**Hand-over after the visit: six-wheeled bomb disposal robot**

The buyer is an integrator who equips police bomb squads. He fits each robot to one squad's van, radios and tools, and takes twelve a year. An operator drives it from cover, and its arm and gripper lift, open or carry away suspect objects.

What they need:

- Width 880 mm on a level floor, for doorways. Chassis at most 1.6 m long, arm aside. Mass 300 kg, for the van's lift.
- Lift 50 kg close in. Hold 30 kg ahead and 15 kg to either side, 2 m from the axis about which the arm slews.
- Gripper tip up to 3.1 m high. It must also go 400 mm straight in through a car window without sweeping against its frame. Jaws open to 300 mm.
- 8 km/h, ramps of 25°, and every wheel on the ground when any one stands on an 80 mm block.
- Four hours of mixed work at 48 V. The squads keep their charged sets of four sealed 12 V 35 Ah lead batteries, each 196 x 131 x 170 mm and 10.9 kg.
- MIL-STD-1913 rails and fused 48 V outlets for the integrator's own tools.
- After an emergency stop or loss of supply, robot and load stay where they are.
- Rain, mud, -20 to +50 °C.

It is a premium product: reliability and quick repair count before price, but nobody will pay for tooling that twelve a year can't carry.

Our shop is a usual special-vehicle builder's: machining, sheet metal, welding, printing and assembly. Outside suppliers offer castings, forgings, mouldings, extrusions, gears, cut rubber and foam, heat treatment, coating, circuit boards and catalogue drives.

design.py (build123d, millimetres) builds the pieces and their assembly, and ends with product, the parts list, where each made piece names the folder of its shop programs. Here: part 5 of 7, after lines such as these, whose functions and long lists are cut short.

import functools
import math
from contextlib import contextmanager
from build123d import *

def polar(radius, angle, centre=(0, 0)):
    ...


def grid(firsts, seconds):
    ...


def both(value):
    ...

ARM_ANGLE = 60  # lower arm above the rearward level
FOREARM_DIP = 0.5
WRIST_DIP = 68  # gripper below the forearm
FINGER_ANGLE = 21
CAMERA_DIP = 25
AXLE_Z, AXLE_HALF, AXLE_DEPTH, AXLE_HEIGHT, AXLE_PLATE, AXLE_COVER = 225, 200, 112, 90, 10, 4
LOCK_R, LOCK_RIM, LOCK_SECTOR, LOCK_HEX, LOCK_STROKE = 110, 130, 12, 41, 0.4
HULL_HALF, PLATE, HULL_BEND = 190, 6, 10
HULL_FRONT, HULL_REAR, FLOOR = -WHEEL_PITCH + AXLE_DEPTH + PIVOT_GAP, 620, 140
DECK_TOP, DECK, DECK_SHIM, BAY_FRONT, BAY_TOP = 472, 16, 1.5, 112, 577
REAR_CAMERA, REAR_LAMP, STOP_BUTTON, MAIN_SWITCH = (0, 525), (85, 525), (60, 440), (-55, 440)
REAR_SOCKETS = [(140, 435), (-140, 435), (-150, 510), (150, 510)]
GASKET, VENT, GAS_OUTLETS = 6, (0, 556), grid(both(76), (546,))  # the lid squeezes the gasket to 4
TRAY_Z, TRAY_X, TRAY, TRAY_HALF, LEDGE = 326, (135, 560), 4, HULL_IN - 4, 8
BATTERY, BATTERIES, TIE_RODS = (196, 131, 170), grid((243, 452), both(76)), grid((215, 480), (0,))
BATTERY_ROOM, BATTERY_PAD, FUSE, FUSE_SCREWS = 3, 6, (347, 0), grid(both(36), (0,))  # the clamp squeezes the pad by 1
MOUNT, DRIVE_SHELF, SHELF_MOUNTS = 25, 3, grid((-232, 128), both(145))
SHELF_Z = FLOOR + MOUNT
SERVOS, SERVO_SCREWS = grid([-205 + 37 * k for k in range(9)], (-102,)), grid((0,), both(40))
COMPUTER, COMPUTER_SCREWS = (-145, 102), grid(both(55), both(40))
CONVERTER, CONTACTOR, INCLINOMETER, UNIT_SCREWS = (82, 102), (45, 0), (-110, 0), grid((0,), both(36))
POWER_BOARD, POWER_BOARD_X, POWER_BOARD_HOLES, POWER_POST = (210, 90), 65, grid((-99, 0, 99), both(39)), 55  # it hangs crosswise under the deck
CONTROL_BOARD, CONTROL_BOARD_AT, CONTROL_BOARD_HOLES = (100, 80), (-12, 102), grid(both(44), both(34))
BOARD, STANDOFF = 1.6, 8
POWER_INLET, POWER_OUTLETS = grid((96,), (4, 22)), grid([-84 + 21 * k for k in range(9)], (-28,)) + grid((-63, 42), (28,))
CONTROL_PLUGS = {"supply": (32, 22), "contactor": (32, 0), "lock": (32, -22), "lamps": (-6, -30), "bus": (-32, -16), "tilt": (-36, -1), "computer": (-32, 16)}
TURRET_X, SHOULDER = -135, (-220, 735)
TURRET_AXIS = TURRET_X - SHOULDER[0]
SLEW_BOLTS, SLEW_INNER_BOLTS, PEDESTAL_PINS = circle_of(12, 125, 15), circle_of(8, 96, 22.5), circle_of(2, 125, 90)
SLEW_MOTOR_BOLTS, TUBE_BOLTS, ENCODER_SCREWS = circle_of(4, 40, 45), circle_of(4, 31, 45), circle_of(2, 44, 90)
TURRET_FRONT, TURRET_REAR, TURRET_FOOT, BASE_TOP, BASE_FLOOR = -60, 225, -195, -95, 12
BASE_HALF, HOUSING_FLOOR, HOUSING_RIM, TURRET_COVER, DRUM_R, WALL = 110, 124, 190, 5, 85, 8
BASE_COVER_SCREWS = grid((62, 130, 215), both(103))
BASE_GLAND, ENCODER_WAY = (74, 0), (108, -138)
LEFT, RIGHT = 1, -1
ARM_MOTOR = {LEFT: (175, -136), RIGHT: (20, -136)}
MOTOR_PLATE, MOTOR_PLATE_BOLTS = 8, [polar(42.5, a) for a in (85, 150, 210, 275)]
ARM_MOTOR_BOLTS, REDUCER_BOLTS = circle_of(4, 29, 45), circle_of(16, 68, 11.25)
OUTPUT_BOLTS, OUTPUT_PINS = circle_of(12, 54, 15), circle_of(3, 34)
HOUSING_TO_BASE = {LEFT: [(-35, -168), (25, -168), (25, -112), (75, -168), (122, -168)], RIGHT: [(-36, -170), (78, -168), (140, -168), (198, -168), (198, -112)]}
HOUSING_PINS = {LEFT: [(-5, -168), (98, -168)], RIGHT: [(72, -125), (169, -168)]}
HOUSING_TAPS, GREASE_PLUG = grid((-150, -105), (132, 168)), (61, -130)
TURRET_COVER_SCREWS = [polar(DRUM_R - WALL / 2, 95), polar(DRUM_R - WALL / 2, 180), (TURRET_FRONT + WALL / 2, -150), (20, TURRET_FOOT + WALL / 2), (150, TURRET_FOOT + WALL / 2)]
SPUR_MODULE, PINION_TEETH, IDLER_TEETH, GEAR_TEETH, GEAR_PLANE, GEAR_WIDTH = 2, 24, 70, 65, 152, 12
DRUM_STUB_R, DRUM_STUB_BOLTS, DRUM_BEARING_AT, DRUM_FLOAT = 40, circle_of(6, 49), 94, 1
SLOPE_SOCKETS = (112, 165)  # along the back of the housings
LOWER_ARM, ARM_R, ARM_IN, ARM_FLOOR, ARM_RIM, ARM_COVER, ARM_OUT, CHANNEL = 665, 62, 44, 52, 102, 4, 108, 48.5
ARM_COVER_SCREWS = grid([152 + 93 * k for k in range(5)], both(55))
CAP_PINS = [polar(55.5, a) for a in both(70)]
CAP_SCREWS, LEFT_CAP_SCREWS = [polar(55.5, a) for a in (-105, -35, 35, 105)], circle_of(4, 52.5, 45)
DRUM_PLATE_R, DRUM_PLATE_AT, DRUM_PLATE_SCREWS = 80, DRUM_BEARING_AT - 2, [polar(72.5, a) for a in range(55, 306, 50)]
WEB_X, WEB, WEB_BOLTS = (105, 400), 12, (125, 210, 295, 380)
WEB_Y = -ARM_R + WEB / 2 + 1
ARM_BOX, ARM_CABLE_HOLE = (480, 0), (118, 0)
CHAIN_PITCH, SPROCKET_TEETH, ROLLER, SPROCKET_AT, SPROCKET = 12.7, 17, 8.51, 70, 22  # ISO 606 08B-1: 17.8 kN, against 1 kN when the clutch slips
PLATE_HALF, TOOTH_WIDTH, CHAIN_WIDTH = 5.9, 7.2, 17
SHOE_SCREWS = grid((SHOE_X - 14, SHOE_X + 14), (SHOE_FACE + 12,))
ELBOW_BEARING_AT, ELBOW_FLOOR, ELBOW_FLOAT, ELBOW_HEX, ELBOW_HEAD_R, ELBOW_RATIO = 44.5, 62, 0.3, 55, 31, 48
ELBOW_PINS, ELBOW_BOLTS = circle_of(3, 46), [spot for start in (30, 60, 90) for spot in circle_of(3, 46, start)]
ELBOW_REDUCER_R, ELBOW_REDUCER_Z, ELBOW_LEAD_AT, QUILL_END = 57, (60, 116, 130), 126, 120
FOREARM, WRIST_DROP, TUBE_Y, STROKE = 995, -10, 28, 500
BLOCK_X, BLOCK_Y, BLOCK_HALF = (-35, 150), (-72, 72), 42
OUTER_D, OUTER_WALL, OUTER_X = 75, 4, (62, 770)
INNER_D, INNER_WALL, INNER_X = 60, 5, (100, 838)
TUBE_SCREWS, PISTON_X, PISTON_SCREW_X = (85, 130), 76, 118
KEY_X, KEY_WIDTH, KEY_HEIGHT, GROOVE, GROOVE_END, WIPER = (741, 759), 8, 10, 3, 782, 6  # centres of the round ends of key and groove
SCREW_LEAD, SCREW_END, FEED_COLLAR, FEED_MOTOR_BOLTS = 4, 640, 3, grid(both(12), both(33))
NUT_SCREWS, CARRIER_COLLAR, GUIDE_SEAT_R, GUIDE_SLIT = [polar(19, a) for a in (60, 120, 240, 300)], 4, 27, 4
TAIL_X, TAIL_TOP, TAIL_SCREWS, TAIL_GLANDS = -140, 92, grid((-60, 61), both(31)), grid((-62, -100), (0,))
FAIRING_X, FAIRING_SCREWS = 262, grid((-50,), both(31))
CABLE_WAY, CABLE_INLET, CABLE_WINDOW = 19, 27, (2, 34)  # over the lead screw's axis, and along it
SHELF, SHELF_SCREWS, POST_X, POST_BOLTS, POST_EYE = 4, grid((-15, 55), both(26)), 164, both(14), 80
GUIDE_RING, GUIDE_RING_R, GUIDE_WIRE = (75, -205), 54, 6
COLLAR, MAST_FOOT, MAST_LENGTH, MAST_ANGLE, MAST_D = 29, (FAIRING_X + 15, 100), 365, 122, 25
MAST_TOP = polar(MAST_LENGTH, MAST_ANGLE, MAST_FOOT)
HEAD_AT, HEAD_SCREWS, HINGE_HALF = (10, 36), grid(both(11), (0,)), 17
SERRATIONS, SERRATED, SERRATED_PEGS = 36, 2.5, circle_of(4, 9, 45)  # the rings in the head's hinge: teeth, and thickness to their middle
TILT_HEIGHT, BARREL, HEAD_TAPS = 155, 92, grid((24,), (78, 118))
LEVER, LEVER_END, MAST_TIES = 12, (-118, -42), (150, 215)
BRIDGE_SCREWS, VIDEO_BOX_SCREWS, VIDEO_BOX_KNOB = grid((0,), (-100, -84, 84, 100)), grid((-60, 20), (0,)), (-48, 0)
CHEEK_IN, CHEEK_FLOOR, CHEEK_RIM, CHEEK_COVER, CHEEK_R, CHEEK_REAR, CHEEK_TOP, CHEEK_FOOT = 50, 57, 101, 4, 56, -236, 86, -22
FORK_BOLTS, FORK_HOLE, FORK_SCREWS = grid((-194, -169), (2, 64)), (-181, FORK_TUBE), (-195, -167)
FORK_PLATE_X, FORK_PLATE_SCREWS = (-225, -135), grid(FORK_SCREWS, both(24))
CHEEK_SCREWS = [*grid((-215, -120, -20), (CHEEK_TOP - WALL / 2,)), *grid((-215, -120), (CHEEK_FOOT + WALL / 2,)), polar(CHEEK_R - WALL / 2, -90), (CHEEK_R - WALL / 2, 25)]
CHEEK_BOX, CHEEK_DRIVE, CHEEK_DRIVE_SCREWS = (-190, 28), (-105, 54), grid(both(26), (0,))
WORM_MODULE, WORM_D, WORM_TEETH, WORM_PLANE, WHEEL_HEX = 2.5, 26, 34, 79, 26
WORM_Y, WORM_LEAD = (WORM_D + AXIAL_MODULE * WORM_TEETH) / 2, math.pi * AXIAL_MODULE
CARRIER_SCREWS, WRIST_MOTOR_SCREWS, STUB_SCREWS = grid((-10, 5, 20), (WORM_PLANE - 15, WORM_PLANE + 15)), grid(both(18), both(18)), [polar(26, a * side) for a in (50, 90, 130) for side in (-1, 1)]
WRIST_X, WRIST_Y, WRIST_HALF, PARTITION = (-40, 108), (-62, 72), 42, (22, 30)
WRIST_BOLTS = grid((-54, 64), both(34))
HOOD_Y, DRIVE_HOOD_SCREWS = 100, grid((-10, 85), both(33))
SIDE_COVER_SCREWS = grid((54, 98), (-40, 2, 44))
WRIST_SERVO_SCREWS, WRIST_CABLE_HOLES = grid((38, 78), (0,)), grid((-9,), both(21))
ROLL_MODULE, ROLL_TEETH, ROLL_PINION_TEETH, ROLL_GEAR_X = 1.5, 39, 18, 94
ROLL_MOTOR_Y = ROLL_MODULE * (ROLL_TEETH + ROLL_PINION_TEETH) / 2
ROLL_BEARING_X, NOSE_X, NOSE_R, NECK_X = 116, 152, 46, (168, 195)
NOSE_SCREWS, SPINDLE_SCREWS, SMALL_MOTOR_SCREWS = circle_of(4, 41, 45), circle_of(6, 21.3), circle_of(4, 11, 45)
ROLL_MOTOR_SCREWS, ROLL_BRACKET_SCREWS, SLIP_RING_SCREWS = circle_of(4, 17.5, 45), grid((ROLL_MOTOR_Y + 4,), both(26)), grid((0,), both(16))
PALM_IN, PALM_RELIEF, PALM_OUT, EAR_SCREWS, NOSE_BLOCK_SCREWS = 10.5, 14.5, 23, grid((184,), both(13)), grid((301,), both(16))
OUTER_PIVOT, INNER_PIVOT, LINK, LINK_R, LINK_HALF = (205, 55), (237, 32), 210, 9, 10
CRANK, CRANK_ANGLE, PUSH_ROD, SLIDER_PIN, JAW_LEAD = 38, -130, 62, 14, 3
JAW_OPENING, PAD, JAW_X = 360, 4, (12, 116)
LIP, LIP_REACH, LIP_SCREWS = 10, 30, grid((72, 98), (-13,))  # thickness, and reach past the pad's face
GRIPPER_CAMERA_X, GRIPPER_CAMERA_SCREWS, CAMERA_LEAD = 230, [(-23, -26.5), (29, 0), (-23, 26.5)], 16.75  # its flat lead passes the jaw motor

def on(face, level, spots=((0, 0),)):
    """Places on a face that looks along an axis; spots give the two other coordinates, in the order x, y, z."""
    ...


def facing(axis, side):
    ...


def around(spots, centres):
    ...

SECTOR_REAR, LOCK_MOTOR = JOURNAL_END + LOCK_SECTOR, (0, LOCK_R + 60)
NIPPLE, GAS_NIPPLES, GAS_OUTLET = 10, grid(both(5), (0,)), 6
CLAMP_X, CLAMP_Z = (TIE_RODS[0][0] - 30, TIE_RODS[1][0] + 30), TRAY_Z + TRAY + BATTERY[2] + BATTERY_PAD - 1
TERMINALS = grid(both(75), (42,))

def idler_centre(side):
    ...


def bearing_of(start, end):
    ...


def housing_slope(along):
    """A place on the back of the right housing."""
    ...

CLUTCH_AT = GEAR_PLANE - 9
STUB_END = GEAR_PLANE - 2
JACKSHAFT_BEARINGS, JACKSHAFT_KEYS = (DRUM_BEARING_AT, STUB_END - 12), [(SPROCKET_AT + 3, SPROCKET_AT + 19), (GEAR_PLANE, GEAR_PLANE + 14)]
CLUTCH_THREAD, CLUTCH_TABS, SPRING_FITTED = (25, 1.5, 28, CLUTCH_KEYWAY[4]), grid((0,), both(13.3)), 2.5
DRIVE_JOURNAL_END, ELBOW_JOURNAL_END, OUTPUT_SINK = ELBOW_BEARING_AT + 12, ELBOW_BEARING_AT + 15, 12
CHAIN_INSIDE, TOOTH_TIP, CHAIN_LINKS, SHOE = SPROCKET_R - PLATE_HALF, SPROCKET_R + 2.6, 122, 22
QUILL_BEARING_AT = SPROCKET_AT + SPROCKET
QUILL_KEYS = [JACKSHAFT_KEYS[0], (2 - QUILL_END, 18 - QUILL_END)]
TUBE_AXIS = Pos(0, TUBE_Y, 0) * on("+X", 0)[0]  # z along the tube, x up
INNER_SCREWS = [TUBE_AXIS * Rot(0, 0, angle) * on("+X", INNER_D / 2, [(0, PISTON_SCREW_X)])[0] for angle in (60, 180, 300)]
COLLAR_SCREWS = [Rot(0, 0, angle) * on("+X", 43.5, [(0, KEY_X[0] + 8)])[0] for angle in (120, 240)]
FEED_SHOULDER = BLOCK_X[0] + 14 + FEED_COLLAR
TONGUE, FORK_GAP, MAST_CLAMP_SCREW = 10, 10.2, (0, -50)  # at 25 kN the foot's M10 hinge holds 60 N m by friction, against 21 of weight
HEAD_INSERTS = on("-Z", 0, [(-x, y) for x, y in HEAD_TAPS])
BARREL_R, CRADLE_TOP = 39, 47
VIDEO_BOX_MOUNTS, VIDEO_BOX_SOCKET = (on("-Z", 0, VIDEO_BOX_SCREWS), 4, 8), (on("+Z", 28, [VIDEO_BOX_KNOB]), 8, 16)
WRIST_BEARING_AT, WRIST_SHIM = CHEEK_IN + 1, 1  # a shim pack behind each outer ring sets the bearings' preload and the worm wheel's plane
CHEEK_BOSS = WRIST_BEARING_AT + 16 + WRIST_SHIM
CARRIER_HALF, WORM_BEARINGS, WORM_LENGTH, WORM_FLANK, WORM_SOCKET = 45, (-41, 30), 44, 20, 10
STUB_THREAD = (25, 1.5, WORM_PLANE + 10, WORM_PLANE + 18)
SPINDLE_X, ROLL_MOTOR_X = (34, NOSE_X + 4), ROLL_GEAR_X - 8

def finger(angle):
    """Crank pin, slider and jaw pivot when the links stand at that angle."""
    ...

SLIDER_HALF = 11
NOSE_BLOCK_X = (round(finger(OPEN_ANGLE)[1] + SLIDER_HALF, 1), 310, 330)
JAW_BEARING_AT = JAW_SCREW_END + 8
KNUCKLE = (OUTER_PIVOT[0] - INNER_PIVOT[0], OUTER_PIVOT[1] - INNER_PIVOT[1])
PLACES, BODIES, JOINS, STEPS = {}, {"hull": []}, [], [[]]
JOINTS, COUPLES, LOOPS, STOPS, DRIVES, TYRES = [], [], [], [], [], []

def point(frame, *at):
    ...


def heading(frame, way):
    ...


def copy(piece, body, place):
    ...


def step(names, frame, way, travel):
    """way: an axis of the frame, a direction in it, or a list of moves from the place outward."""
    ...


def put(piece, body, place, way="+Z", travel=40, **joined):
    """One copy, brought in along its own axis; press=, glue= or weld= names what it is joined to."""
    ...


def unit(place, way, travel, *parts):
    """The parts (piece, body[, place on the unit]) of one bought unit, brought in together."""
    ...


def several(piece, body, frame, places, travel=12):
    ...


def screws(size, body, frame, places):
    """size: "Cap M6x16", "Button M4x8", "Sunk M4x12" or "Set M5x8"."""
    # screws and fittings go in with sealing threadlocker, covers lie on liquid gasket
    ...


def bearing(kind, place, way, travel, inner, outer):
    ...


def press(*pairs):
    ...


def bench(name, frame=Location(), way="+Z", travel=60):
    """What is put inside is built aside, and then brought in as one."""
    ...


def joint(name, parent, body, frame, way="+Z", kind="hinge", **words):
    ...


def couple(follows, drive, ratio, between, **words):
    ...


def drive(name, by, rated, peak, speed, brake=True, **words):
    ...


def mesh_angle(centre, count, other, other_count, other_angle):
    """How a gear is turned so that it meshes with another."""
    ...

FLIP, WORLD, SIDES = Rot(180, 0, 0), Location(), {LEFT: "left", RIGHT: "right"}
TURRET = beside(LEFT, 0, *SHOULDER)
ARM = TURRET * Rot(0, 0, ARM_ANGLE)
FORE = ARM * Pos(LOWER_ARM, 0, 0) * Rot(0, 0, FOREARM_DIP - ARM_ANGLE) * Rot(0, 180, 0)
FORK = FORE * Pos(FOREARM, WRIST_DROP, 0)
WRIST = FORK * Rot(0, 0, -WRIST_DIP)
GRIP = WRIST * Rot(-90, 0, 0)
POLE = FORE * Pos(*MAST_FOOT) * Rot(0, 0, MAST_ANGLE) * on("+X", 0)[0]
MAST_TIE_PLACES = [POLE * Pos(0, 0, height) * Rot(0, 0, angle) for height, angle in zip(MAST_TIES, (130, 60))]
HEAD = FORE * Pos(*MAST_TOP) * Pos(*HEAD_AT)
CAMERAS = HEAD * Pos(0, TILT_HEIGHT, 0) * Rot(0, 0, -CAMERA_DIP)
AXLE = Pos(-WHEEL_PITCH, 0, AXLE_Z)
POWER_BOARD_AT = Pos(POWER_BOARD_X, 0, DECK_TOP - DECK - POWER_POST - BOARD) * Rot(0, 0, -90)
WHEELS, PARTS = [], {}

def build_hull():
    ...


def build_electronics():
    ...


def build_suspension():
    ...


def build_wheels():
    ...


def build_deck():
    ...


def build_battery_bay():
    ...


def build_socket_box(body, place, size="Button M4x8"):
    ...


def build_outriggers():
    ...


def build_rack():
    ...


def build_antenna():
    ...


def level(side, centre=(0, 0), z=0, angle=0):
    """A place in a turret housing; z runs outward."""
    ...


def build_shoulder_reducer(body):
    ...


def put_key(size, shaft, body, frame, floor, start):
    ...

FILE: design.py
def build_jackshaft(body):
    axis = level(RIGHT)
    with bench("drum stub", axis, travel=70):
        stub = put("Drum stub", "turret", axis)
        near = bearing("Jackshaft bearing", axis * Pos(0, 0, JACKSHAFT_BEARINGS[0]), "-Z", 15, body, "turret")
        shaft = put("Jackshaft", body, axis, "-Z", 80)
        far = bearing("Jackshaft bearing", axis * Pos(0, 0, JACKSHAFT_BEARINGS[1]), "+Z", 35, body, "turret")
        press(*zip(near + far, (shaft, stub) * 2))
        put("Shim 20x28x2", body, axis * Pos(0, 0, STUB_END), travel=22)
        put_key("5x5x16", shaft, body, axis, 4.5, JACKSHAFT_KEYS[0][0])
        put_key("6x6x14", shaft, body, axis, 6.5, JACKSHAFT_KEYS[1][0])
    screws("Cap M6x20", "turret", axis, on("+Z", HOUSING_FLOOR + 8, DRUM_STUB_BOLTS))
    press((bearing("Drum bearing", axis * Pos(0, 0, DRUM_BEARING_AT), "-Z", 42, "turret", "lower arm")[1], PARTS["drum plate"]))
    PARTS["shoulder sprocket"] = put("Sprocket", body, axis * Pos(0, 0, SPROCKET_AT), "-Z", 25, glue=shaft)
    for along in SLOPE_SOCKETS:
        put("Socket", "turret", TURRET * housing_slope(along), travel=12)
    return shaft


def build_arm_drive(side, word, inlet, build_shaft):
    """Housing, gearmotor, clutch and spur train of the shoulder or the elbow; build_shaft puts in what the train turns."""
    idler_at, motor_at, face = idler_centre(side), ARM_MOTOR[side], functools.partial(on, facing("Z", side))
    idler_angle = mesh_angle(idler_at, IDLER_TEETH, (0, 0), GEAR_TEETH, 0)
    motor_angle = mesh_angle(motor_at, PINION_TEETH, idler_at, IDLER_TEETH, idler_angle)
    idler, motor = word + " idler", word + " motor"
    axis, mount = level(side), level(side, motor_at, HOUSING_FLOOR)
    with bench(word + " housing", axis, travel=215):
        put(f"{SIDES[side]} turret housing".capitalize(), "turret", TURRET)
        shaft = build_shaft(inlet)
    screws("Cap M10x25", "turret", TURRET, face(side * HOUSING_FLOOR, HOUSING_TO_BASE[side]))
    with bench(word + " gearmotor", axis, travel=270):
        put("Motor plate", "turret", mount)
        gearmotor = unit(mount, "-Z", 60, ("Arm gearmotor", "turret"), ("Arm gearmotor shaft", motor, Rot(0, 0, side * motor_angle)))
        screws("Cap M5x16", "turret", mount, on("+Z", MOTOR_PLATE, ARM_MOTOR_BOLTS))
    screws("Cap M5x20", "turret", mount, on("+Z", MOTOR_PLATE, MOTOR_PLATE_BOLTS))
    gear = put("Reducer gear", inlet, level(side, z=GEAR_PLANE), travel=45, glue=shaft)
    clutch = lambda z: level(side, motor_at, z, motor_angle)
    put("Clutch hub", motor, clutch(CLUTCH_AT), travel=50, glue=gearmotor[1])
    put("Clutch lining", motor, clutch(GEAR_PLANE - 3), travel=45)
    pinion = put("Clutch pinion", motor, clutch(GEAR_PLANE - 1), travel=45)
    post = put("Idler post", "turret", level(side, idler_at), travel=70)
    with bench(idler, axis, travel=45):
        wheel = put("Idler gear", idler, level(side, idler_at, GEAR_PLANE, idler_angle))
        press(*zip(bearing("Idler bearing", level(side, idler_at, GEAR_PLANE + 0.5), "+Z", 15, "turret", idler), (post, wheel)))
    put("Wide washer", "turret", level(side, idler_at, GEAR_PLANE + 11.5))
    screws("Cap M8x50", "turret", TURRET, face(side * (GEAR_PLANE + 13.5), [idler_at]))
    put("Clutch lining", motor, clutch(GEAR_PLANE + 13), travel=30)
    put("Clutch plate", motor, clutch(GEAR_PLANE + 15), travel=30)
    springs = [clutch(GEAR_PLANE + 18 + k * SPRING_FITTED) for k in range(4)]
    for place, way in ((springs[0], "+Z"), (springs[2] * FLIP, "-Z"), (springs[2], "+Z")):
        put("Disc spring", motor, place, way, 25)
    put("Locknut KM5", motor, springs[3], travel=20)
    put(f"{SIDES[side]} turret cover".capitalize(), "turret", TURRET * Pos(0, 0, HOUSING_RIM if side == LEFT else -HOUSING_RIM - TURRET_COVER), facing("Z", side), 20)
    screws("Button M4x12", "turret", TURRET, face(side * (HOUSING_RIM + TURRET_COVER), TURRET_COVER_SCREWS))
    if side == RIGHT:
        screws("Button M6x6", "turret", TURRET, face(side * (HOUSING_RIM + TURRET_COVER), [GREASE_PLUG]))
    for body, centre in ((inlet, (0, 0)), (idler, idler_at), (motor, motor_at)):
        joint(body, "turret", body, level(side, centre, GEAR_PLANE))
    couple(idler, inlet, -GEAR_TEETH / IDLER_TEETH, (wheel, gear))
    couple(motor, idler, -IDLER_TEETH / PINION_TEETH, (pinion, wheel))
    return gearmotor


def build_turret_base():
    floor, axis = TURRET_FOOT + BASE_FLOOR, [(TURRET_AXIS, 0)]
    with bench("turret base", travel=95):
        base = put("Turret base", "turret", TURRET)
        for side in SIDES:
            press(*[(pin, base) for pin in several("Pin 8x20", "turret", TURRET, on(facing("Z", side), side * (BASE_HALF - 10), HOUSING_PINS[side]), 14)])
        put("Cable tube", "turret", Pos(TURRET_X, 0, SHOULDER[1] + TURRET_FOOT), "-Z", glue=PARTS["turret encoder ring"])
        screws("Button M5x16", "turret", TURRET, on("-Y", TURRET_FOOT - 6, around(TUBE_BOLTS, axis)))
    screws("Cap M8x30", "turret", TURRET, on("+Y", floor, around(SLEW_INNER_BOLTS, axis)))
    with bench("turret base cover"):
        put("Turret base cover", "turret", TURRET)
        put("Gland", "turret", TURRET * on("+Y", BASE_TOP + 3, [BASE_GLAND])[0], travel=12)
        put("Gland nut", "turret", TURRET * on("-Y", BASE_TOP, [BASE_GLAND])[0], travel=12)
    screws("Button M4x10", "turret", TURRET, on("+Y", BASE_TOP + 3, BASE_COVER_SCREWS))


def build_arm():
    arm, elbow = "lower arm", ARM * Pos(LOWER_ARM, 0, 0)
    outward = lambda side, frame, z=0: frame * Pos(0, 0, side * z) * (WORLD if side == LEFT else FLIP)
    joint("shoulder", "turret", arm, ARM, range=[-5 - ARM_ANGLE, 215 - ARM_ANGLE])
    joint("elbow", arm, "forearm", FORE, range=[FOREARM_DIP - ARM_ANGLE, 220 + FOREARM_DIP - ARM_ANGLE])
    # 1.27 N m x 2031 x 0.78 = 2000, which the drive limits to the reducer's rating; 1400 to hold, 100 to speed up
    drive("shoulder", build_arm_drive(LEFT, "shoulder", "shoulder reducer input", build_shoulder_reducer), 1450, 1600, 8.9)
    with bench("left member", ARM, "-Z", 50):
        left = put("Left arm member", arm, ARM)
        pins = several("Pin 12x32", arm, ARM, on("+Z", ARM_IN, OUTPUT_PINS), 66) + several("Pin 8x20", arm, elbow, on("+Z", ELBOW_REDUCER_Z[0] - 10, ELBOW_PINS), 55)
        press(*[(pin, left) for pin in pins])
        turning = elbow.inverse() * FORE * FLIP
        reducer = unit(elbow, "+Z", 45, ("Elbow reducer", arm), ("Elbow reducer input", "quill", turning), ("Elbow reducer output", "forearm", turning))
        screws("Cap M8x20", arm, elbow, on("-Z", ARM_IN + 8, ELBOW_BOLTS))
    several("Hard washer", arm, ARM, on("-Z", ARM_IN + OUTPUT_SINK, OUTPUT_BOLTS), 15)
    screws("Cap M10x25", arm, ARM, on("-Z", ARM_IN + OUTPUT_SINK - 2, OUTPUT_BOLTS))
    put("Grommet", arm, ARM * Pos(*ARM_CABLE_HOLE, ARM_IN), "-Z", 14, snap=left)
    put("Arm web", arm, ARM * on("+Y", WEB_Y)[0], "+Y")
    screws("Cap M6x30", arm, ARM, on("+Z", ARM_RIM - 42, grid(WEB_BOLTS, (WEB_Y,))))
    with bench("forearm", FORE, travel=75):
        build_forearm()
    press((PARTS["elbow drive bearing"], left))
    right = put("Right arm member", arm, ARM, "-Z", 75)
    screws("Cap M6x30", arm, ARM, on("-Z", 42 - ARM_RIM, grid(WEB_BOLTS, (WEB_Y,))))
    with bench("quill", FORE, travel=230):
        quill = put("Quill", "quill", FORE)
        put_key("5x5x16", quill, "quill", FORE, 4.5, QUILL_KEYS[0][0])
        sprocket = put("Sprocket", "quill", FORE * Pos(0, 0, SPROCKET_AT), "-Z", 220, glue=quill)
        put_key("5x5x16", quill, "quill", FORE, 4.5, QUILL_KEYS[1][0])
    joint("quill", arm, "quill", FORE)
    couple("quill", "elbow", ELBOW_RATIO, reducer[1:], unit=True)
    PARTS["drum plate"] = put("Drum plate", arm, outward(RIGHT, ARM), travel=20)
    screws("Cap M5x20", arm, outward(RIGHT, ARM), on("+Z", ARM_OUT - 5.5, DRUM_PLATE_SCREWS))
    # The chain runs past the shoulder, which thus turns the elbow by a 48th of its own swing; the controller makes up for it
    # 1.27 N m x 1300 x 0.75 = 1240, which the drive limits to the reducer's rating; 890 to hold, 80 to speed up
    drive("elbow", build_arm_drive(RIGHT, "elbow", "jackshaft", build_jackshaft), 950, 1050, 13.8)
    chain = copy("Chain", arm, ARM * Pos(0, 0, -SPROCKET_AT - TOOTH_WIDTH / 2))
    STEPS[-1].append({"put": [chain], "in_place": "threaded"})
    COUPLES.append({"follows": "jackshaft", "drive": "quill", "between": [PARTS["shoulder sprocket"], sprocket], "belt": chain})
    put("Chain shoe", arm, ARM * Pos(0, 0, -ELBOW_FLOOR - SHOE), "-Z", 45)
    several("Wide washer", arm, ARM, on("-Z", -ELBOW_FLOOR - SHOE, SHOE_SCREWS), 25)
    screws("Cap M8x35", arm, ARM, on("-Z", -ELBOW_FLOOR - SHOE - 2, SHOE_SCREWS))
    put("Left arm cover", arm, ARM * Pos(0, 0, ARM_RIM), [(14, 0, 0), (0, 0, 40)])
    STEPS[-1][-1]["turn"] = {"at": point(ARM, 55, 0, ARM_RIM), "axis": heading(ARM, "-Y"), "angle": 1.6}  # its end is lifted over the reducer, and it slides out from under the housing
    put("Right arm cover", arm, ARM * Pos(0, 0, -ARM_RIM - ARM_COVER), [(0, 0, -1), (25, 0, 0), (0, 0, -20)])
    for side in SIDES:
        screws("Button M5x12", arm, ARM, on(facing("Z", side), side * (ARM_RIM + ARM_COVER), ARM_COVER_SCREWS))
    put("Left elbow cap", arm, elbow, travel=35)
    screws("Sunk M4x12", arm, elbow, on("+Z", ELBOW_REDUCER_Z[1] + 4, LEFT_CAP_SCREWS))
    out = outward(RIGHT, elbow)
    press(*[(pin, right) for pin in several("Pin 8x20", arm, out, on("+Z", ARM_RIM - 12, CAP_PINS), 16)])
    with bench("right elbow cap", out, travel=35):
        cap = put("Right elbow cap", arm, out)
        press(*zip(bearing("Quill bearing", out * Pos(0, 0, QUILL_BEARING_AT), "-Z", 15, "quill", arm), (quill, cap)))
    screws("Cap M5x16", arm, out, on("+Z", ARM_RIM + 6.5, CAP_SCREWS))
    build_socket_box(arm, ARM * Pos(*ARM_BOX, ARM_RIM + ARM_COVER))
    build_elbow_shelf()


def build_forearm():
    body, tube, axis = "forearm", FORE * TUBE_AXIS, FORE * Pos(0, TUBE_Y, 0)
    block = put("Elbow block", body, FORE)
    with bench("elbow shaft", FORE, "-Z", 110):
        shaft = put("Elbow shaft", body, FORE, press=block)
        near, PARTS["elbow drive bearing"] = bearing("Elbow drive bearing", FORE * FLIP * Pos(0, 0, ELBOW_BEARING_AT), "-Z", 120, body, "lower arm")
        put("Shim 45x55x2.5", body, FORE * Pos(0, 0, -ELBOW_BEARING_AT), travel=110)
        put("Elbow key", body, FORE * Pos(15, 0, -35), "+X", 10, press=shaft)
    put("Shim 40x50x2.5", body, FORE * Pos(0, 0, BLOCK_HALF), travel=22)
    press((near, shaft), (bearing("Elbow bearing", FORE * Pos(0, 0, ELBOW_BEARING_AT), "+Z", 18, body, "lower arm")[0], shaft))
    put("Cable guide", body, tube * Pos(CABLE_WAY, 0, 0), travel=120, glue=block)
    screw = put("Lead screw", "lead screw", tube * Rot(0, 0, 180), travel=215)
    put("Feed collar", "lead screw", tube * Pos(0, 0, FEED_SHOULDER - FEED_COLLAR), "-Z", 45)
    press(*zip(bearing("Feed bearing", tube * Pos(0, 0, BLOCK_X[0]), "-Z", 40, "lead screw", body), (screw, block)))
    put("Feed nut", "lead screw", tube * Pos(0, 0, BLOCK_X[0]) * FLIP, travel=25)
    gearmotor = unit(tube * Pos(0, 0, BLOCK_X[0]), "-Z", 28, ("Telescope gearmotor", body), ("Telescope gearmotor shaft", "lead screw", Rot(0, 0, 180)))
    screws("Cap M4x12", body, tube, on("-Z", BLOCK_X[0] - 5, FEED_MOTOR_BOLTS))
    with bench("tail cover", FORE, "-X", 95):
        put("Tail cover", body, FORE)
        several("Gland", body, FORE, on("+Y", TAIL_TOP, TAIL_GLANDS))
        several("Gland nut", body, FORE, on("-Y", TAIL_TOP - 3, TAIL_GLANDS), 7)
    screws("Cap M4x16", body, FORE, on("-X", BLOCK_X[0] - 10, TAIL_SCREWS))
    outer_tube = put("Outer tube", body, axis, "+X", 600, glue=block)  # retaining compound
    screws("Button M6x10", body, FORE, on("+Y", BLOCK_Y[1], grid(TUBE_SCREWS, (0,))))
    put("Fairing", body, FORE, "+X", 630)
    screws("Cap M5x16", body, FORE, on("+X", BLOCK_X[1] + 8, FAIRING_SCREWS))
    foot = axis * Pos(MAST_FOOT[0], 0, 0)
    put("Mast foot", body, foot, "+X", 520, clamp=outer_tube)
    screws("Cap M6x25", body, foot, on("-Z", -14, [MAST_CLAMP_SCREW]))
    with bench("inner tube", FORE, "+X", 710):
        inner_tube = put("Inner tube", "telescope", axis)
        with bench("nut carrier", tube, "-Z", 40):
            put("Nut carrier", "telescope", tube)
            put("Tail guide", "telescope", tube, travel=55)
            nut = put("Lead screw nut", "telescope", tube, "-Z")
            screws("Cap M5x16", "telescope", tube, on("-Z", PISTON_X - 5, NUT_SCREWS))
        for place in INNER_SCREWS:
            screws("Sunk M5x16", "telescope", FORE, [place])
    put("Front guide", body, tube, travel=120)
    key = put("Guide key", body, axis * Pos(0, 0, INNER_D / 2 - GROOVE + 0.2), travel=15)
    put("Wiper", body, tube * Pos(0, 0, OUTER_X[1]), travel=75)
    PARTS["tube collar"] = put("Tube collar", body, tube, travel=110)
    for place in COLLAR_SCREWS:
        screws("Set M6x6", body, tube, [place])
    joint("telescope", body, "telescope", tube * Pos(0, 0, KEY_X[0]), kind="slide", range=[0, STROKE])
    STOPS.append({"joint": "telescope", "at": STROKE, "between": [key, inner_tube]})
    joint("lead screw", body, "lead screw", tube)
    couple("lead screw", "telescope", -360 / SCREW_LEAD, (screw, nut), unit=True)
    drive("telescope", gearmotor, 2000, 3000, 21, False)  # 0.4 N m x 11 x 0.8 at 320 rpm, 37% through the self-locking screw; load and guides ask 1250, dry 1750
    build_mast(foot)
    build_fork(inner_tube)

def build_elbow_shelf():
    body, shelf = "forearm", FORE * on("+Y", BLOCK_Y[1])[0]
    with bench("elbow shelf", shelf, travel=15):
        plate = put("Elbow shelf", body, shelf)
        put("Guide ring", body, FORE * on("+X", GUIDE_RING[0], [(BLOCK_Y[1] - GUIDE_RING_R - GUIDE_WIRE / 2, GUIDE_RING[1])])[0] * Rot(0, 0, 94), polar(1, 86) + (0,), weld=plate)
        post = FORE * Pos(POST_X, BLOCK_Y[1] + SHELF, 0)
        put("Camera post", body, post, "+Y")
        screws("Sunk M4x12", body, shelf, on("-Z", 0, [(POST_X + s, 0) for s in POST_BOLTS]))
        put("Post camera", body, post * on("-Z", -14, [(-8, POST_EYE)])[0], travel=12)
    screws("Button M5x12", body, shelf, on("+Z", SHELF, SHELF_SCREWS))


def build_head_shell(word, place):
    with bench(word + " head shell", place, travel=50):
        shell = put("Head shell", "camera head", place)
        press(*[(insert, shell) for insert in several("Insert", "camera head", place, HEAD_INSERTS)])  # melted in by its knurl


def build_mast(foot):
    body, top = "forearm", FORE * Pos(*MAST_TOP)
    with bench("mast pole", POLE, travel=40):
        tube = put("Mast pole", body, POLE)
        for end in (WORLD, Pos(0, 0, MAST_LENGTH) * Rot(0, 180, 0)):
            put("Mast eye", body, POLE * end, "-Z", 30, glue=tube)
    screws("Cap M10x35", body, foot, on("-Z", -17, [(0, MAST_FOOT[1] - TUBE_Y)]))
    ring = top * Pos(0, 0, TONGUE / 2) * Rot(0, 0, MAST_ANGLE)
    put("Serrated ring", body, ring, travel=10)
    with bench("camera head", HEAD, "+Z", 40):
        build_head_shell("right", HEAD)
        pan = unit(HEAD, "-Z", 30, ("Pan servo", "camera head"), ("Pan servo flange", body))
        tilt = unit(HEAD * Pos(0, TILT_HEIGHT, 0), "-Z", 50, ("Tilt servo", "camera head"), ("Tilt servo shaft", "cameras", Rot(0, 0, -CAMERA_DIP)))
        build_head_shell("left", HEAD * Rot(0, 180, 0))
        for turn in (0, 180):
            screws("Cap M4x25", "camera head", HEAD * Rot(0, turn, 0), on("+Z", 16, HEAD_TAPS))
        put("Head bracket", body, top, "-Y")
        screws("Cap M4x20", body, top, on("-Y", 24, around(HEAD_SCREWS, [(HEAD_AT[0], 0)])))
        put("Serrated ring", body, ring * Pos(0, 0, 2 * SERRATED) * Rot(0, 0, 180 / SERRATIONS) * FLIP, travel=10)
        for turn, parts in ((0, ["Thermal camera"]), (180, ["Zoom camera", "Ring lamp"])):
            cradle = CAMERAS * Rot(0, turn, 0)
            put("Camera cradle", "cameras", cradle, travel=25)
            screws("Set M5x8", "cameras", cradle, on("+Y", 13, [(0, 36)]))
            unit(CAMERAS * on("+X", 0, [(0, BARREL if turn == 0 else -BARREL)])[0], "+Z", 145, *[(part, "cameras") for part in parts])
            screws("Set M6x8", "cameras", cradle, on("-Y", -BARREL_R - 8, [(0, BARREL)]))
        bridge = CAMERAS * on("+Y", CRADLE_TOP)[0]
        with bench("camera bridge", bridge, travel=15):
            put("Camera bridge", "cameras", bridge)
            put("Video box", "cameras", bridge * Pos(0, 0, 3))
            screws("Button M4x8", "cameras", bridge, on("-Z", 0, VIDEO_BOX_SCREWS))
            put("Mast knob", "cameras", bridge * Pos(0, 0, 3) * VIDEO_BOX_SOCKET[0][0], travel=16)
        screws("Button M4x10", "cameras", bridge, on("+Z", 3, BRIDGE_SCREWS))
    screws("Cap M10x50", body, top, on("+Z", HINGE_HALF))
    put("Hinge spacer", body, top, "-Z", 32)
    put("Mast lever", body, top * Pos(0, 0, -HINGE_HALF - LEVER), "-Z")
    put("Mast knob", body, top * on("-Z", -HINGE_HALF - LEVER, [LEVER_END])[0])
    for place in MAST_TIE_PLACES:
        STEPS[-1].append({"put": [copy("Cable tie", body, place)], "in_place": "tied"})
        JOINS.append([STEPS[-1][-1]["put"][0], tube, "tie"])
    joint("camera pan", body, "camera head", HEAD, "+Y", range=[-180, 180])
    joint("camera tilt", "camera head", "cameras", CAMERAS, range=[CAMERA_DIP - 90, CAMERA_DIP + 90])
    drive("camera pan", pan[::-1], 3, 5, 45, False)
    drive("camera tilt", tilt, 3, 5, 45, False)


def build_fork(inner_tube):
    body = "telescope"
    outward = lambda side, frame, z=0: frame * Pos(0, 0, side * z) * (WORLD if side > 0 else FLIP)
    put("Tube plug", body, FORE * TUBE_AXIS * Pos(0, 0, INNER_X[1]), travel=10, press=inner_tube)
    block = put("Fork block", body, FORK, "+X", 55, glue=inner_tube)
    STOPS.append({"joint": "telescope", "at": 0, "between": [PARTS["tube collar"], block]})
    screws("Cap M6x16", body, FORK, on("+Y", CHEEK_TOP - 6.5, grid(FORK_SCREWS, (0,))))
    plate = FORK * on("+Y", CHEEK_TOP)[0]
    put("Fork plate", body, plate, travel=10)
    screws("Button M4x10", body, plate, on("+Z", 3, FORK_PLATE_SCREWS))
    stubs = {}
    with bench("wrist", WRIST, "+X", 60):
        build_wrist(stubs)
    for side, word in ((1, "right"), (-1, "left")):
        out, face = outward(side, FORK), functools.partial(on, facing("Z", side))
        with bench(word + " cheek", out, travel=55):
            cheek_ = put(f"{word} cheek".capitalize(), body, FORK)
            put("Shim pack 45x55x1", body, out * Pos(0, 0, WRIST_BEARING_AT + 13), "-Z", 18)
            press(*zip(bearing("Wrist bearing", out * Pos(0, 0, WRIST_BEARING_AT), "-Z", 18, "wrist", body), (stubs[side], cheek_)))
        screws("Sunk M8x20", body, FORK, face(side * CHEEK_FLOOR, FORK_BOLTS))
        put("Cable bush", body, FORK * face(side * CHEEK_FLOOR, [FORK_HOLE])[0], press=cheek_)
        if side > 0:
            build_worm_drive()
        else:
            encoder = unit(out * Pos(0, 0, CHEEK_BOSS), "+Z", 40, ("Wrist encoder", body), ("Wrist encoder ring", "wrist"))
            JOINS.extend([[encoder[0], cheek_, "glue"], [encoder[1], stubs[side], "glue"]])
            servo_drive = FORK * face(-CHEEK_FLOOR, [CHEEK_DRIVE])[0]
            put("Cheek servo drive", body, servo_drive, travel=50)
            screws("Cap M3x25", body, servo_drive, on("+Z", 20, CHEEK_DRIVE_SCREWS))
        cover = put(f"{word} cheek cover".capitalize(), body, FORK * Pos(0, 0, CHEEK_RIM if side > 0 else -CHEEK_RIM - CHEEK_COVER), facing("Z", side), 15)
        screws("Button M4x10", body, FORK, face(side * (CHEEK_RIM + CHEEK_COVER), CHEEK_SCREWS))
        build_socket_box(body, FORK * face(side * (CHEEK_RIM + CHEEK_COVER), [CHEEK_BOX])[0])
    put("Wrist hub ring", body, out * Pos(0, 0, CHEEK_RIM + CHEEK_COVER), travel=10, glue=cover)


def build_worm_drive():
    centre = FORK * Pos(0, WORM_Y, WORM_PLANE)
    axis = centre * on("+X", 0)[0]
    turn = Rot(0, 0, 180 + WORM_TEETH * ((-WRIST_DIP - 90) % (360 / WORM_TEETH)))
    with bench("worm drive", FORK, travel=48):
        carrier = put("Worm carrier", "telescope", centre)
        front = bearing("Worm bearing", axis * Pos(0, 0, WORM_BEARINGS[1]), "-Z", 90, "worm", "telescope")
        worm = put("Worm", "worm", axis * turn, "-Z", 90)
        rear = bearing("Worm bearing", axis * Pos(0, 0, WORM_BEARINGS[0]), "-Z", 20, "worm", "telescope")
        press(*zip(front + rear, (worm, carrier) * 2))
        put("Shim pack 25x35x1", "telescope", axis * Pos(0, 0, WORM_BEARINGS[0] - 1), "-Z", 8)
        gearmotor = unit(axis * Pos(0, 0, -CARRIER_HALF), "-Z", 28, ("Wrist gearmotor", "telescope"), ("Wrist gearmotor shaft", "worm", turn))
        screws("Cap M4x12", "telescope", axis, on("-Z", -CARRIER_HALF - 4, WRIST_MOTOR_SCREWS))
        wheel = copy("Worm wheel", "wrist", WRIST * Pos(0, 0, WORM_PLANE))
        step([wheel], FORK, "-Y", 25)
    put("Locknut KM5", "wrist", WRIST * Pos(0, 0, STUB_THREAD[2]), travel=20)
    screws("Button M6x16", "telescope", FORK, on("+Y", CHEEK_TOP, CARRIER_SCREWS))
    joint("wrist", "telescope", "wrist", WRIST, range=[WRIST_DIP - 110, WRIST_DIP + 110])
    joint("worm", "telescope", "worm", axis)
    couple("worm", "wrist", WORM_TEETH, (worm, wheel))
    drive("wrist", gearmotor, 260, 290, 12)  # 0.21 N m x 100 x 0.75 x 34 x 0.49; 30 kg ask 161, 50 kg 259


def build_wrist(stubs):
    body, axis = "wrist", WRIST * on("+X", 0)[0]
    put("Wrist body", body, WRIST)
    for side, piece in ((1, "Driven stub"), (-1, "Cable stub")):
        out = WRIST * (WORLD if side > 0 else FLIP)
        stubs[side] = put(piece, body, out, travel=12)
        screws("Sunk M6x16", body, out, on("+Z", WRIST_HALF + 7, STUB_SCREWS))
        put("Wrist side cover", body, WRIST * Pos(0, 0, WRIST_HALF if side > 0 else -WRIST_HALF - 2), facing("Z", side), 10)
        screws("Button M4x8", body, WRIST, on(facing("Z", side), side * (WRIST_HALF + 2), SIDE_COVER_SCREWS))
    motor = axis * Pos(ROLL_MOTOR_Y, 0, ROLL_MOTOR_X)
    turn = Rot(0, 0, mesh_angle((ROLL_MOTOR_Y, 0), ROLL_PINION_TEETH, (0, 0), ROLL_TEETH, 0))
    with bench("roll head", WRIST, "+X", 235):
        head = put("Roll head", body, WRIST)
        inner, outer = bearing("Roll bearing", axis * Pos(0, 0, ROLL_BEARING_X), "+Z", 40, "gripper", body)
        put("Roll bearing ring", body, axis * Pos(0, 0, NOSE_X), travel=10)
        screws("Button M4x12", body, axis, on("+Z", NOSE_X + 5, NOSE_SCREWS))
        spindle = put("Roll spindle", "gripper", axis, "-Z", 55)
        press((inner, spindle), (outer, head))
        with bench("roll motor", WRIST, "-X", 80):
            put("Roll motor bracket", body, WRIST)
            gearmotor = unit(motor, "-Z", 25, ("Roll gearmotor", body), ("Roll gearmotor shaft", "roll pinion", turn))
            screws("Button M4x12", body, motor, on("+Z", 4.5, ROLL_MOTOR_SCREWS))
            pinion = put("Roll pinion", "roll pinion", motor * turn * Pos(0, 0, ROLL_GEAR_X - ROLL_MOTOR_X), travel=18, glue=gearmotor[1])
        screws("Cap M4x30", body, WRIST, on("-X", ROLL_MOTOR_X, ROLL_BRACKET_SCREWS))
    screws("Cap M6x20", body, WRIST, on("+X", WRIST_X[1] + 7.5, WRIST_BOLTS))
    JOINS.append([unit(axis, "-Z", 90, ("Slip ring", body), ("Slip ring rotor", "gripper"))[1], spindle, "glue"])
    screws("Cap M3x10", body, axis, on("-Z", PARTITION[0] - 2.5, SLIP_RING_SCREWS))
    put("Wrist cap", body, WRIST, "-X", 70)
    screws("Button M4x12", body, WRIST, on("-X", WRIST_X[0] - 4, WRIST_BOLTS))
    put("Wrist servo drive", body, WRIST * Pos(0, WRIST_Y[1], 0), "+Y", 10)
    screws("Cap M3x25", body, WRIST, on("+Y", WRIST_Y[1] + 18, WRIST_SERVO_SCREWS))
    put("Wrist hood", body, WRIST, "+Y", 25)
    screws("Cap M4x16", body, WRIST, on("+Y", WRIST_Y[1] + 10, DRIVE_HOOD_SCREWS))
    joint("gripper roll", body, "gripper", axis * Pos(0, 0, NOSE_X))
    joint("roll pinion", body, "roll pinion", motor)
    couple("roll pinion", "gripper roll", -ROLL_TEETH / ROLL_PINION_TEETH, (pinion, spindle))
    drive("gripper roll", gearmotor, 35, 50, 55)  # 0.11 N m x 563 x 0.6
    build_gripper(axis)


def build_gripper(axis):
    body, sideways = "gripper", Rot(0, 0, 90)
    pin_at, slider_x, jaw_at = finger(FINGER_ANGLE)
    with bench("neck", axis, travel=100):
        put("Gripper neck", body, axis)
        gearmotor = unit(axis * Pos(0, 0, SPINDLE_X[1]), "-Z", 30, ("Jaw gearmotor", body), ("Jaw gearmotor shaft", "jaw screw", sideways))
        screws("Cap M3x12", body, axis, on("+Z", NECK_X[0] - 5, SMALL_MOTOR_SCREWS))
    screws("Cap M4x16", body, axis, on("+Z", NECK_X[0] - 4.5, [spot[::-1] for spot in SPINDLE_SCREWS]))
    put("Thrust washer", body, axis * Pos(0, 0, NECK_X[0]), travel=30)
    slider = GRIP * Pos(slider_x, 0, 0)
    fingers = {"left": GRIP, "right": GRIP * FLIP}
    rod_at = lambda frame, z: frame * Pos(*pin_at, z) * Rot(0, 0, bearing_of(pin_at, (slider_x, SLIDER_PIN)))
    rod_z = lambda word, up: LINK_HALF + 0.25 if (word == "left") == up else -LINK_HALF - 4.25
    pads = []
    with bench("fingers", axis, travel=35):
        plates = [put("Palm plate", body, GRIP * FLIP)]
        pins = several("Pin 8x45", body, GRIP, on("+Z", -22.5, [(x, y * side) for x, y in (OUTER_PIVOT, INNER_PIVOT) for side in (-1, 1)]), 15)
        with bench("linkage", GRIP, travel=45):
            with bench("jaw drive"):
                screw = put("Jaw screw", "jaw screw", axis * sideways)
                nut = put("Jaw slider", "jaw slider", slider, "+X", 60)
                press(*[(pin, nut) for pin in several("Pin 6x28", "jaw slider", slider, on("+Z", -14, grid((0,), both(SLIDER_PIN))), 28)])
                thrust = axis * Pos(0, 0, JAW_BEARING_AT)
                cup = put("Thrust cup", "jaw screw", thrust, travel=10, press=screw)
                with bench("nose", axis, travel=32):
                    nose = put("Nose block", body, GRIP)
                    put("Pilot bush", body, thrust * Pos(0, 0, 10), "-Z", 32, press=nose)
                    shaft_washer, housing_washer = bearing("Jaw bearing", thrust, "-Z", 22, "jaw screw", body)
                    JOINS.extend([[shaft_washer, cup, "press"], [housing_washer, nose, "glue"]])
            for word, frame in fingers.items():
                outer_body, inner_body, jaw_body, rod_body = (f"{word} {part}" for part in ("outer link", "inner link", "jaw", "push rod"))
                put("Push rod", rod_body + " below", rod_at(frame, rod_z(word, False)), "-Z" if word == "left" else "+Z", 10)
                with bench(word + " finger", GRIP, travel=30):
                    jaw = put("Jaw", jaw_body, frame * Pos(*jaw_at))
                    pads.append(put("Jaw pad", jaw_body, frame * Pos(*jaw_at) * on("-Y", PAD - INNER_PIVOT[1])[0], travel=10, glue=jaw))
                    for piece, link_body, pivot, way in (("Inner link", inner_body, INNER_PIVOT, "-X"), ("Outer link", outer_body, OUTER_PIVOT, "+Y")):
                        place = frame * Pos(*pivot) * Rot(0, 0, FINGER_ANGLE)
                        link = put(piece, link_body, place, way, 36)
                        put("Pin 8x20", link_body, place * Pos(LINK, 0, -LINK_HALF), travel=22, press=link)
                        if piece == "Outer link":
                            put("Pin 6x28", link_body, frame * Pos(*pin_at, -14), travel=28, press=link)
                        joint(link_body, body, link_body, place)
                put("Push rod", rod_body + " above", rod_at(frame, rod_z(word, True)), "+Z" if word == "left" else "-Z", 10)
                joint(jaw_body, outer_body, jaw_body, frame * Pos(*jaw_at) * Pos(*KNUCKLE))
                LOOPS.append({"between": [inner_body, jaw_body], "at": point(frame, *jaw_at, 0), "axis": heading(frame, "+Z")})
                for layer in (rod_body + " below", rod_body + " above"):
                    joint(layer, "jaw slider", layer, frame * Pos(slider_x, SLIDER_PIN))
                    LOOPS.append({"between": [layer, outer_body], "at": point(frame, *pin_at, 0), "axis": heading(frame, "+Z")})
        plates.append(put("Palm plate", body, GRIP, travel=20))
        press(*[(pin, plate) for pin in pins for plate in plates])
        for frame in fingers.values():
            screws("Cap M4x12", body, frame, on("+Z", PALM_OUT - 4.5, NOSE_BLOCK_SCREWS))
    for frame in fingers.values():
        screws("Cap M6x16", body, frame, on("+Z", 31, EAR_SCREWS))
    camera = GRIP * Pos(GRIPPER_CAMERA_X, 0, PALM_OUT)
    put("Gripper camera", body, camera, travel=15)
    screws("Button M4x10", body, camera, on("+Z", 3, GRIPPER_CAMERA_SCREWS))
    for word, frame in fingers.items():
        put("Jaw lip", word + " jaw", frame * Pos(*jaw_at), travel=15)
        screws("Cap M8x35", word + " jaw", frame * Pos(*jaw_at), on("-Z", -13, LIP_SCREWS))
    shut, wide = finger(0)[1] - slider_x, NOSE_BLOCK_X[0] - SLIDER_HALF - slider_x
    joint("jaws", body, "jaw slider", slider, "+X", "slide", range=[round(shut, 2), round(wide, 2)])  # jaws 0 to 360 apart
    STOPS.extend([{"joint": "jaws", "at": round(shut, 2), "between": pads}, {"joint": "jaws", "at": round(wide, 2), "between": [nut, nose]}])
    joint("jaw screw", body, "jaw screw", axis * Pos(0, 0, NOSE_BLOCK_X[0]))
    couple("jaw screw", "jaws", -360 / JAW_LEAD, (screw, nut))
    drive("jaws", gearmotor, 4700, 7200, 3, False)  # 0.065 N m x 132 x 0.65, 40% through the self-locking screw; at the jaws 370 N, 580 peak, and 38 mm/s


def build_robot():
    build_hull()
    build_outriggers()
    build_suspension()
    build_deck()
    build_electronics()
    build_battery_bay()
    build_turret_base()
    build_arm()
    build_rack()
    build_antenna()
    build_wheels()
    wire_supply()
    wire_chassis()
    wire_arm()


def in_tree_order(joints, parent="hull"):
    return [each for branch in joints if branch["on"] == parent for each in (branch, *in_tree_order(joints, branch["moves"]))]


# ================================================================ cables
CABLES = []


def via(body, frame, *spots):
    """Stations (x, y, z) or (x, y, z, way) of a cable on one body."""
    return [(body, point(frame, *spot[:3]), heading(frame, spot[3]) if len(spot) > 3 else None) for spot in spots]


def inside(*spots):
    return via("hull", WORLD, *spots)


def backward(stations):
    return [(body, at, way and [-v for v in way]) for body, at, way in stations[::-1]]


def cable(d, *legs, finish="black rubber"):
    stations = [station for leg in legs for station in leg]
    points = [Vector(at) for _, at, _ in stations]
    chords = [(q - p).normalized() for p, q in zip(points, points[1:])]
    ways = [(before + after).normalized() for before, after in zip(chords[:1] + chords, chords + chords[-1:])]
    CABLES.append({"d": d, "finish": finish, "through": [[body, at, way or [round(v, 3) for v in free]] for (body, at, way), free in zip(stations, ways)]})


def rising(x, y, z, height=30):
    """Leaves a terminal upward."""
    return inside((x, y, z, "+Z"), (x, y, z + height, "+Z")) if height else inside((x, y, z, "+Z"))


def landing(x, y, z):
    """Comes down onto a terminal."""
    return inside((x, y, z, "-Z"))


SHELF_TOP = SHELF_Z + DRIVE_SHELF
BOARD_TOP, SERVO_TOP, BATTERY_TOP = SHELF_TOP + STANDOFF + BOARD, SHELF_TOP + 88, TRAY_Z + TRAY + BATTERY[2] + 8
RED, VIOLET, HOSE = "#b02018 rubber", "#5a3f8f rubber", "#c8c8c0 rubber"
MAIN_LEAD, DRIVE_LEAD = 9, 4  # thin-wall cores of 25 and 4 mm2


def servo(k, y):
    return (SERVOS[k][0] - 2, SERVOS[k][1] + y, SERVO_TOP)


def terminal(spot, d, way, beside_=0):
    """A lead of that diameter in a terminal of the power board; way: how it runs there."""
    x, y, z = point(POWER_BOARD_AT, *spot, BOARD + d / 2 + 0.1)
    return inside((x, y + beside_, z, way))


def under_the_board(k, d, lane=0):
    """Leaves one of the power board's two rear outlets, and turns forward under it."""
    start = terminal(POWER_OUTLETS[k], d, "+X", lane)
    _, y, z = start[0][1]
    edge, radius = POWER_BOARD_X + POWER_BOARD[1] / 2, 3.2 * d
    return start + inside((edge, y, z, "+X"), (edge + radius, y, z - radius, "-Z"), (edge, y, z - 2 * radius, "-X"))


def plug(name):
    return (*around([CONTROL_PLUGS[name]], [CONTROL_BOARD_AT])[0], BOARD_TOP)


def arch(d, start, end, top, *between, **words):
    """From one upright terminal over to another."""
    middle = between or [((start[0] + end[0]) / 2, (start[1] + end[1]) / 2, top)]
    cable(d, rising(*start, 0), inside(*middle), landing(*end), **words)


def from_rear(spot, lane, *more):
    """From a fitting in the rear wall down behind the tray and forward under it."""
    y, z = spot
    return inside((HULL_REAR - PLATE, y, z, "-X"), (TRAY_X[1] + 20, y, z - 32, "-Z"), (TRAY_X[1] + 18, y, TRAY_Z + 10, "-Z"), (TRAY_X[1] - 25, lane, TRAY_Z - 24, "-X"), *more)


def wire_supply():
    front, rear = (x for x, _ in BATTERIES[::2])
    reach, row = TERMINALS[1][0], BATTERIES[1][1] + TERMINALS[1][1]
    post = lambda x, side: (x, side * row, BATTERY_TOP)
    for side in (-1, 1):
        arch(MAIN_LEAD, post(front + reach, side), post(rear - reach, side), BATTERY_TOP + 30)
    arch(MAIN_LEAD, post(rear + reach, -1), post(rear + reach, 1), 0, (rear + reach, 34 - row, BATTERY_TOP + 34, "+Y"), (rear + reach, row - 34, BATTERY_TOP + 34, "+Y"))
    plus, minus = POWER_INLET
    fuse = lambda side: (FUSE[0] + side * 26, FUSE[1], CLAMP_Z + 34)
    contactor = lambda side: (CONTACTOR[0] + side * 13, 0, SHELF_TOP + 74)
    arch(MAIN_LEAD, post(front - reach, 1), fuse(-1), 0, (184, 120, 542), (250, 87, 571), finish=RED)
    cable(MAIN_LEAD, rising(*fuse(1), 0), inside((405, -4, 571, "+X"), (530, -40, 562), (574, -48, 512, "-Z"), (576, -50, 478, "-Z"), (HULL_REAR - PLATE, MAIN_SWITCH[0] + 5, MAIN_SWITCH[1], "+X")), finish=RED)
    cable(MAIN_LEAD, from_rear((MAIN_SWITCH[0] - 5, MAIN_SWITCH[1]), -50, (110, -4, 292, "-X")), landing(*contactor(1)), finish=RED)
    cable(MAIN_LEAD, rising(*contactor(-1), 40), inside((9, -80, 342), (52, -150, 376), (69, -120, 405.5, "+Y")), terminal(plus, MAIN_LEAD, "+Y"), finish=RED)
    cable(MAIN_LEAD, rising(*post(front - reach, -1), 0), inside((152, -138, 539), (136, -170, 524), (125, -167, 448), (96, -144, 419), (87, -112, 405.5, "+Y")), terminal(minus, MAIN_LEAD, "+Y"))
    for k in range(len(SERVOS)):
        for pole, finish in ((-1, RED), (1, "black rubber")):
            start, end = terminal(POWER_OUTLETS[len(SERVOS) - 1 - k], DRIVE_LEAD, "-X", 5.5 * pole), servo(k, 37 + 3 * pole)
            _, y, z = start[0][1]
            between = (end[0] / 2 - 4, min(y, end[1]) if k < 5 else (y + end[1]) / 2, 322 + 3 * abs(k - 5))
            cable(DRIVE_LEAD, start, inside((18, y, z, "-X"), (-4, y, z - 22, "-Z"), between), landing(*end), finish=finish)
        if k:
            arch(3, servo(k - 1, 16), servo(k, 22), SERVO_TOP + 18, finish=VIOLET)
    converter = lambda x, y: (CONVERTER[0] + x, CONVERTER[1] + y, SHELF_TOP + 36)
    arch(4, contactor(1), converter(-6, -38), 0, (63, 16, 266), (74, 52, 250), finish=RED)
    cable(4, terminal(minus, 4, "-Y"), inside((90, -112, 403, "-Y"), (94, -130, 385, "-Z"), (94, -104, 352), (72, 40, 290)), landing(*converter(-18, -38)))
    post_lead = lambda side: backward(rising(*post(front - reach, side), 0))
    charge = lambda lane: inside((HULL_REAR - PLATE, REAR_SOCKETS[2][0] + lane, REAR_SOCKETS[2][1], "-X"), (560, -160, 545 + 2 * lane, "-X"), (235, -160, 545 + 2 * lane, "-X"))
    cable(5, charge(-3), inside((184, -132, 538)), post_lead(-1))
    cable(5, charge(3), inside((194, -120, 556, "+Y"), (174, 85, 548)), post_lead(1), finish=RED)
    arch(5, converter(-18, 22), plug("supply"), 226)
    computer = lambda y, z: inside((COMPUTER[0] + 70, COMPUTER[1] + y, SHELF_TOP + z, "-X"))
    cable(5, rising(*plug("computer"), 0), computer(16, 40))
    cable(3, rising(plug("bus")[0] - 4, *plug("bus")[1:], 0), computer(-16, 40), finish=VIOLET)
    arch(3, plug("bus"), servo(4, 11), 0, (-36, 70, 250), (-25, 0, 292), (-42, -70, 298), finish=VIOLET)
    cable(4, rising(*plug("contactor"), 60), backward(from_rear((STOP_BUTTON[0] + 4, STOP_BUTTON[1]), 64, (90, 100, 280, "-X"))))
    cable(4, from_rear((STOP_BUTTON[0] - 4, STOP_BUTTON[1]), 52, (110, 56, 262, "-X")), inside((55, 56, 232), (CONTACTOR[0], 28, SHELF_TOP + 45, "-Y")))
    arch(4, plug("tilt"), (*INCLINOMETER, SHELF_TOP + 36), 0, (-52, 84, 226), (-100, 14, 232), finish=VIOLET)
    caliper = lambda y: via("hull", AXLE, (AXLE_DEPTH + SECTOR_REAR + 52, y, LOCK_R + 10, "-X"))
    cable(4, rising(*plug("lock"), 60), inside((-20, 84, 280), (-140, 48, 330)), caliper(8))
    cable(3, rising(*servo(0, 22), 20), inside((-178, -56, 312), (-168, -26, 338)), caliper(-8), finish=VIOLET)
    for x, y in BATTERIES:  # gas hoses
        lane, nipple = y + (GAS_NIPPLES[x > front][0]) * math.copysign(1, y), TRAY_Z + TRAY + BATTERY[2] + NIPPLE
        cable(6, rising(x, y, nipple, 0), inside((x - 22, lane, nipple + 22, "-X"), (195, lane, nipple + 22, "-X"), (BAY_FRONT + PLATE + GAS_OUTLET + NIPPLE, lane, GAS_OUTLETS[0][1], "-X")), finish=HOSE)


WHEEL_WAYS = {  # from the trunnions to the servo drives
    0: [(-192, -19, 237), (-176, -56, 301), (-199, -104, 307)],
    1: [(-168, -24, 257), (-163, -73, 299), (-164, -112, 293)],
    5: [(183, -46, 240), (111, -63, 271), (0, -121, 292)],
    6: [(192, -52, 220), (129, -81, 265), (63, -120, 303)],
    7: [(195, 39, 223), (138, -15, 259), (79, -91, 302)],
    8: [(200, 38, 236), (150, -39, 271), (109, -105, 296)],
}
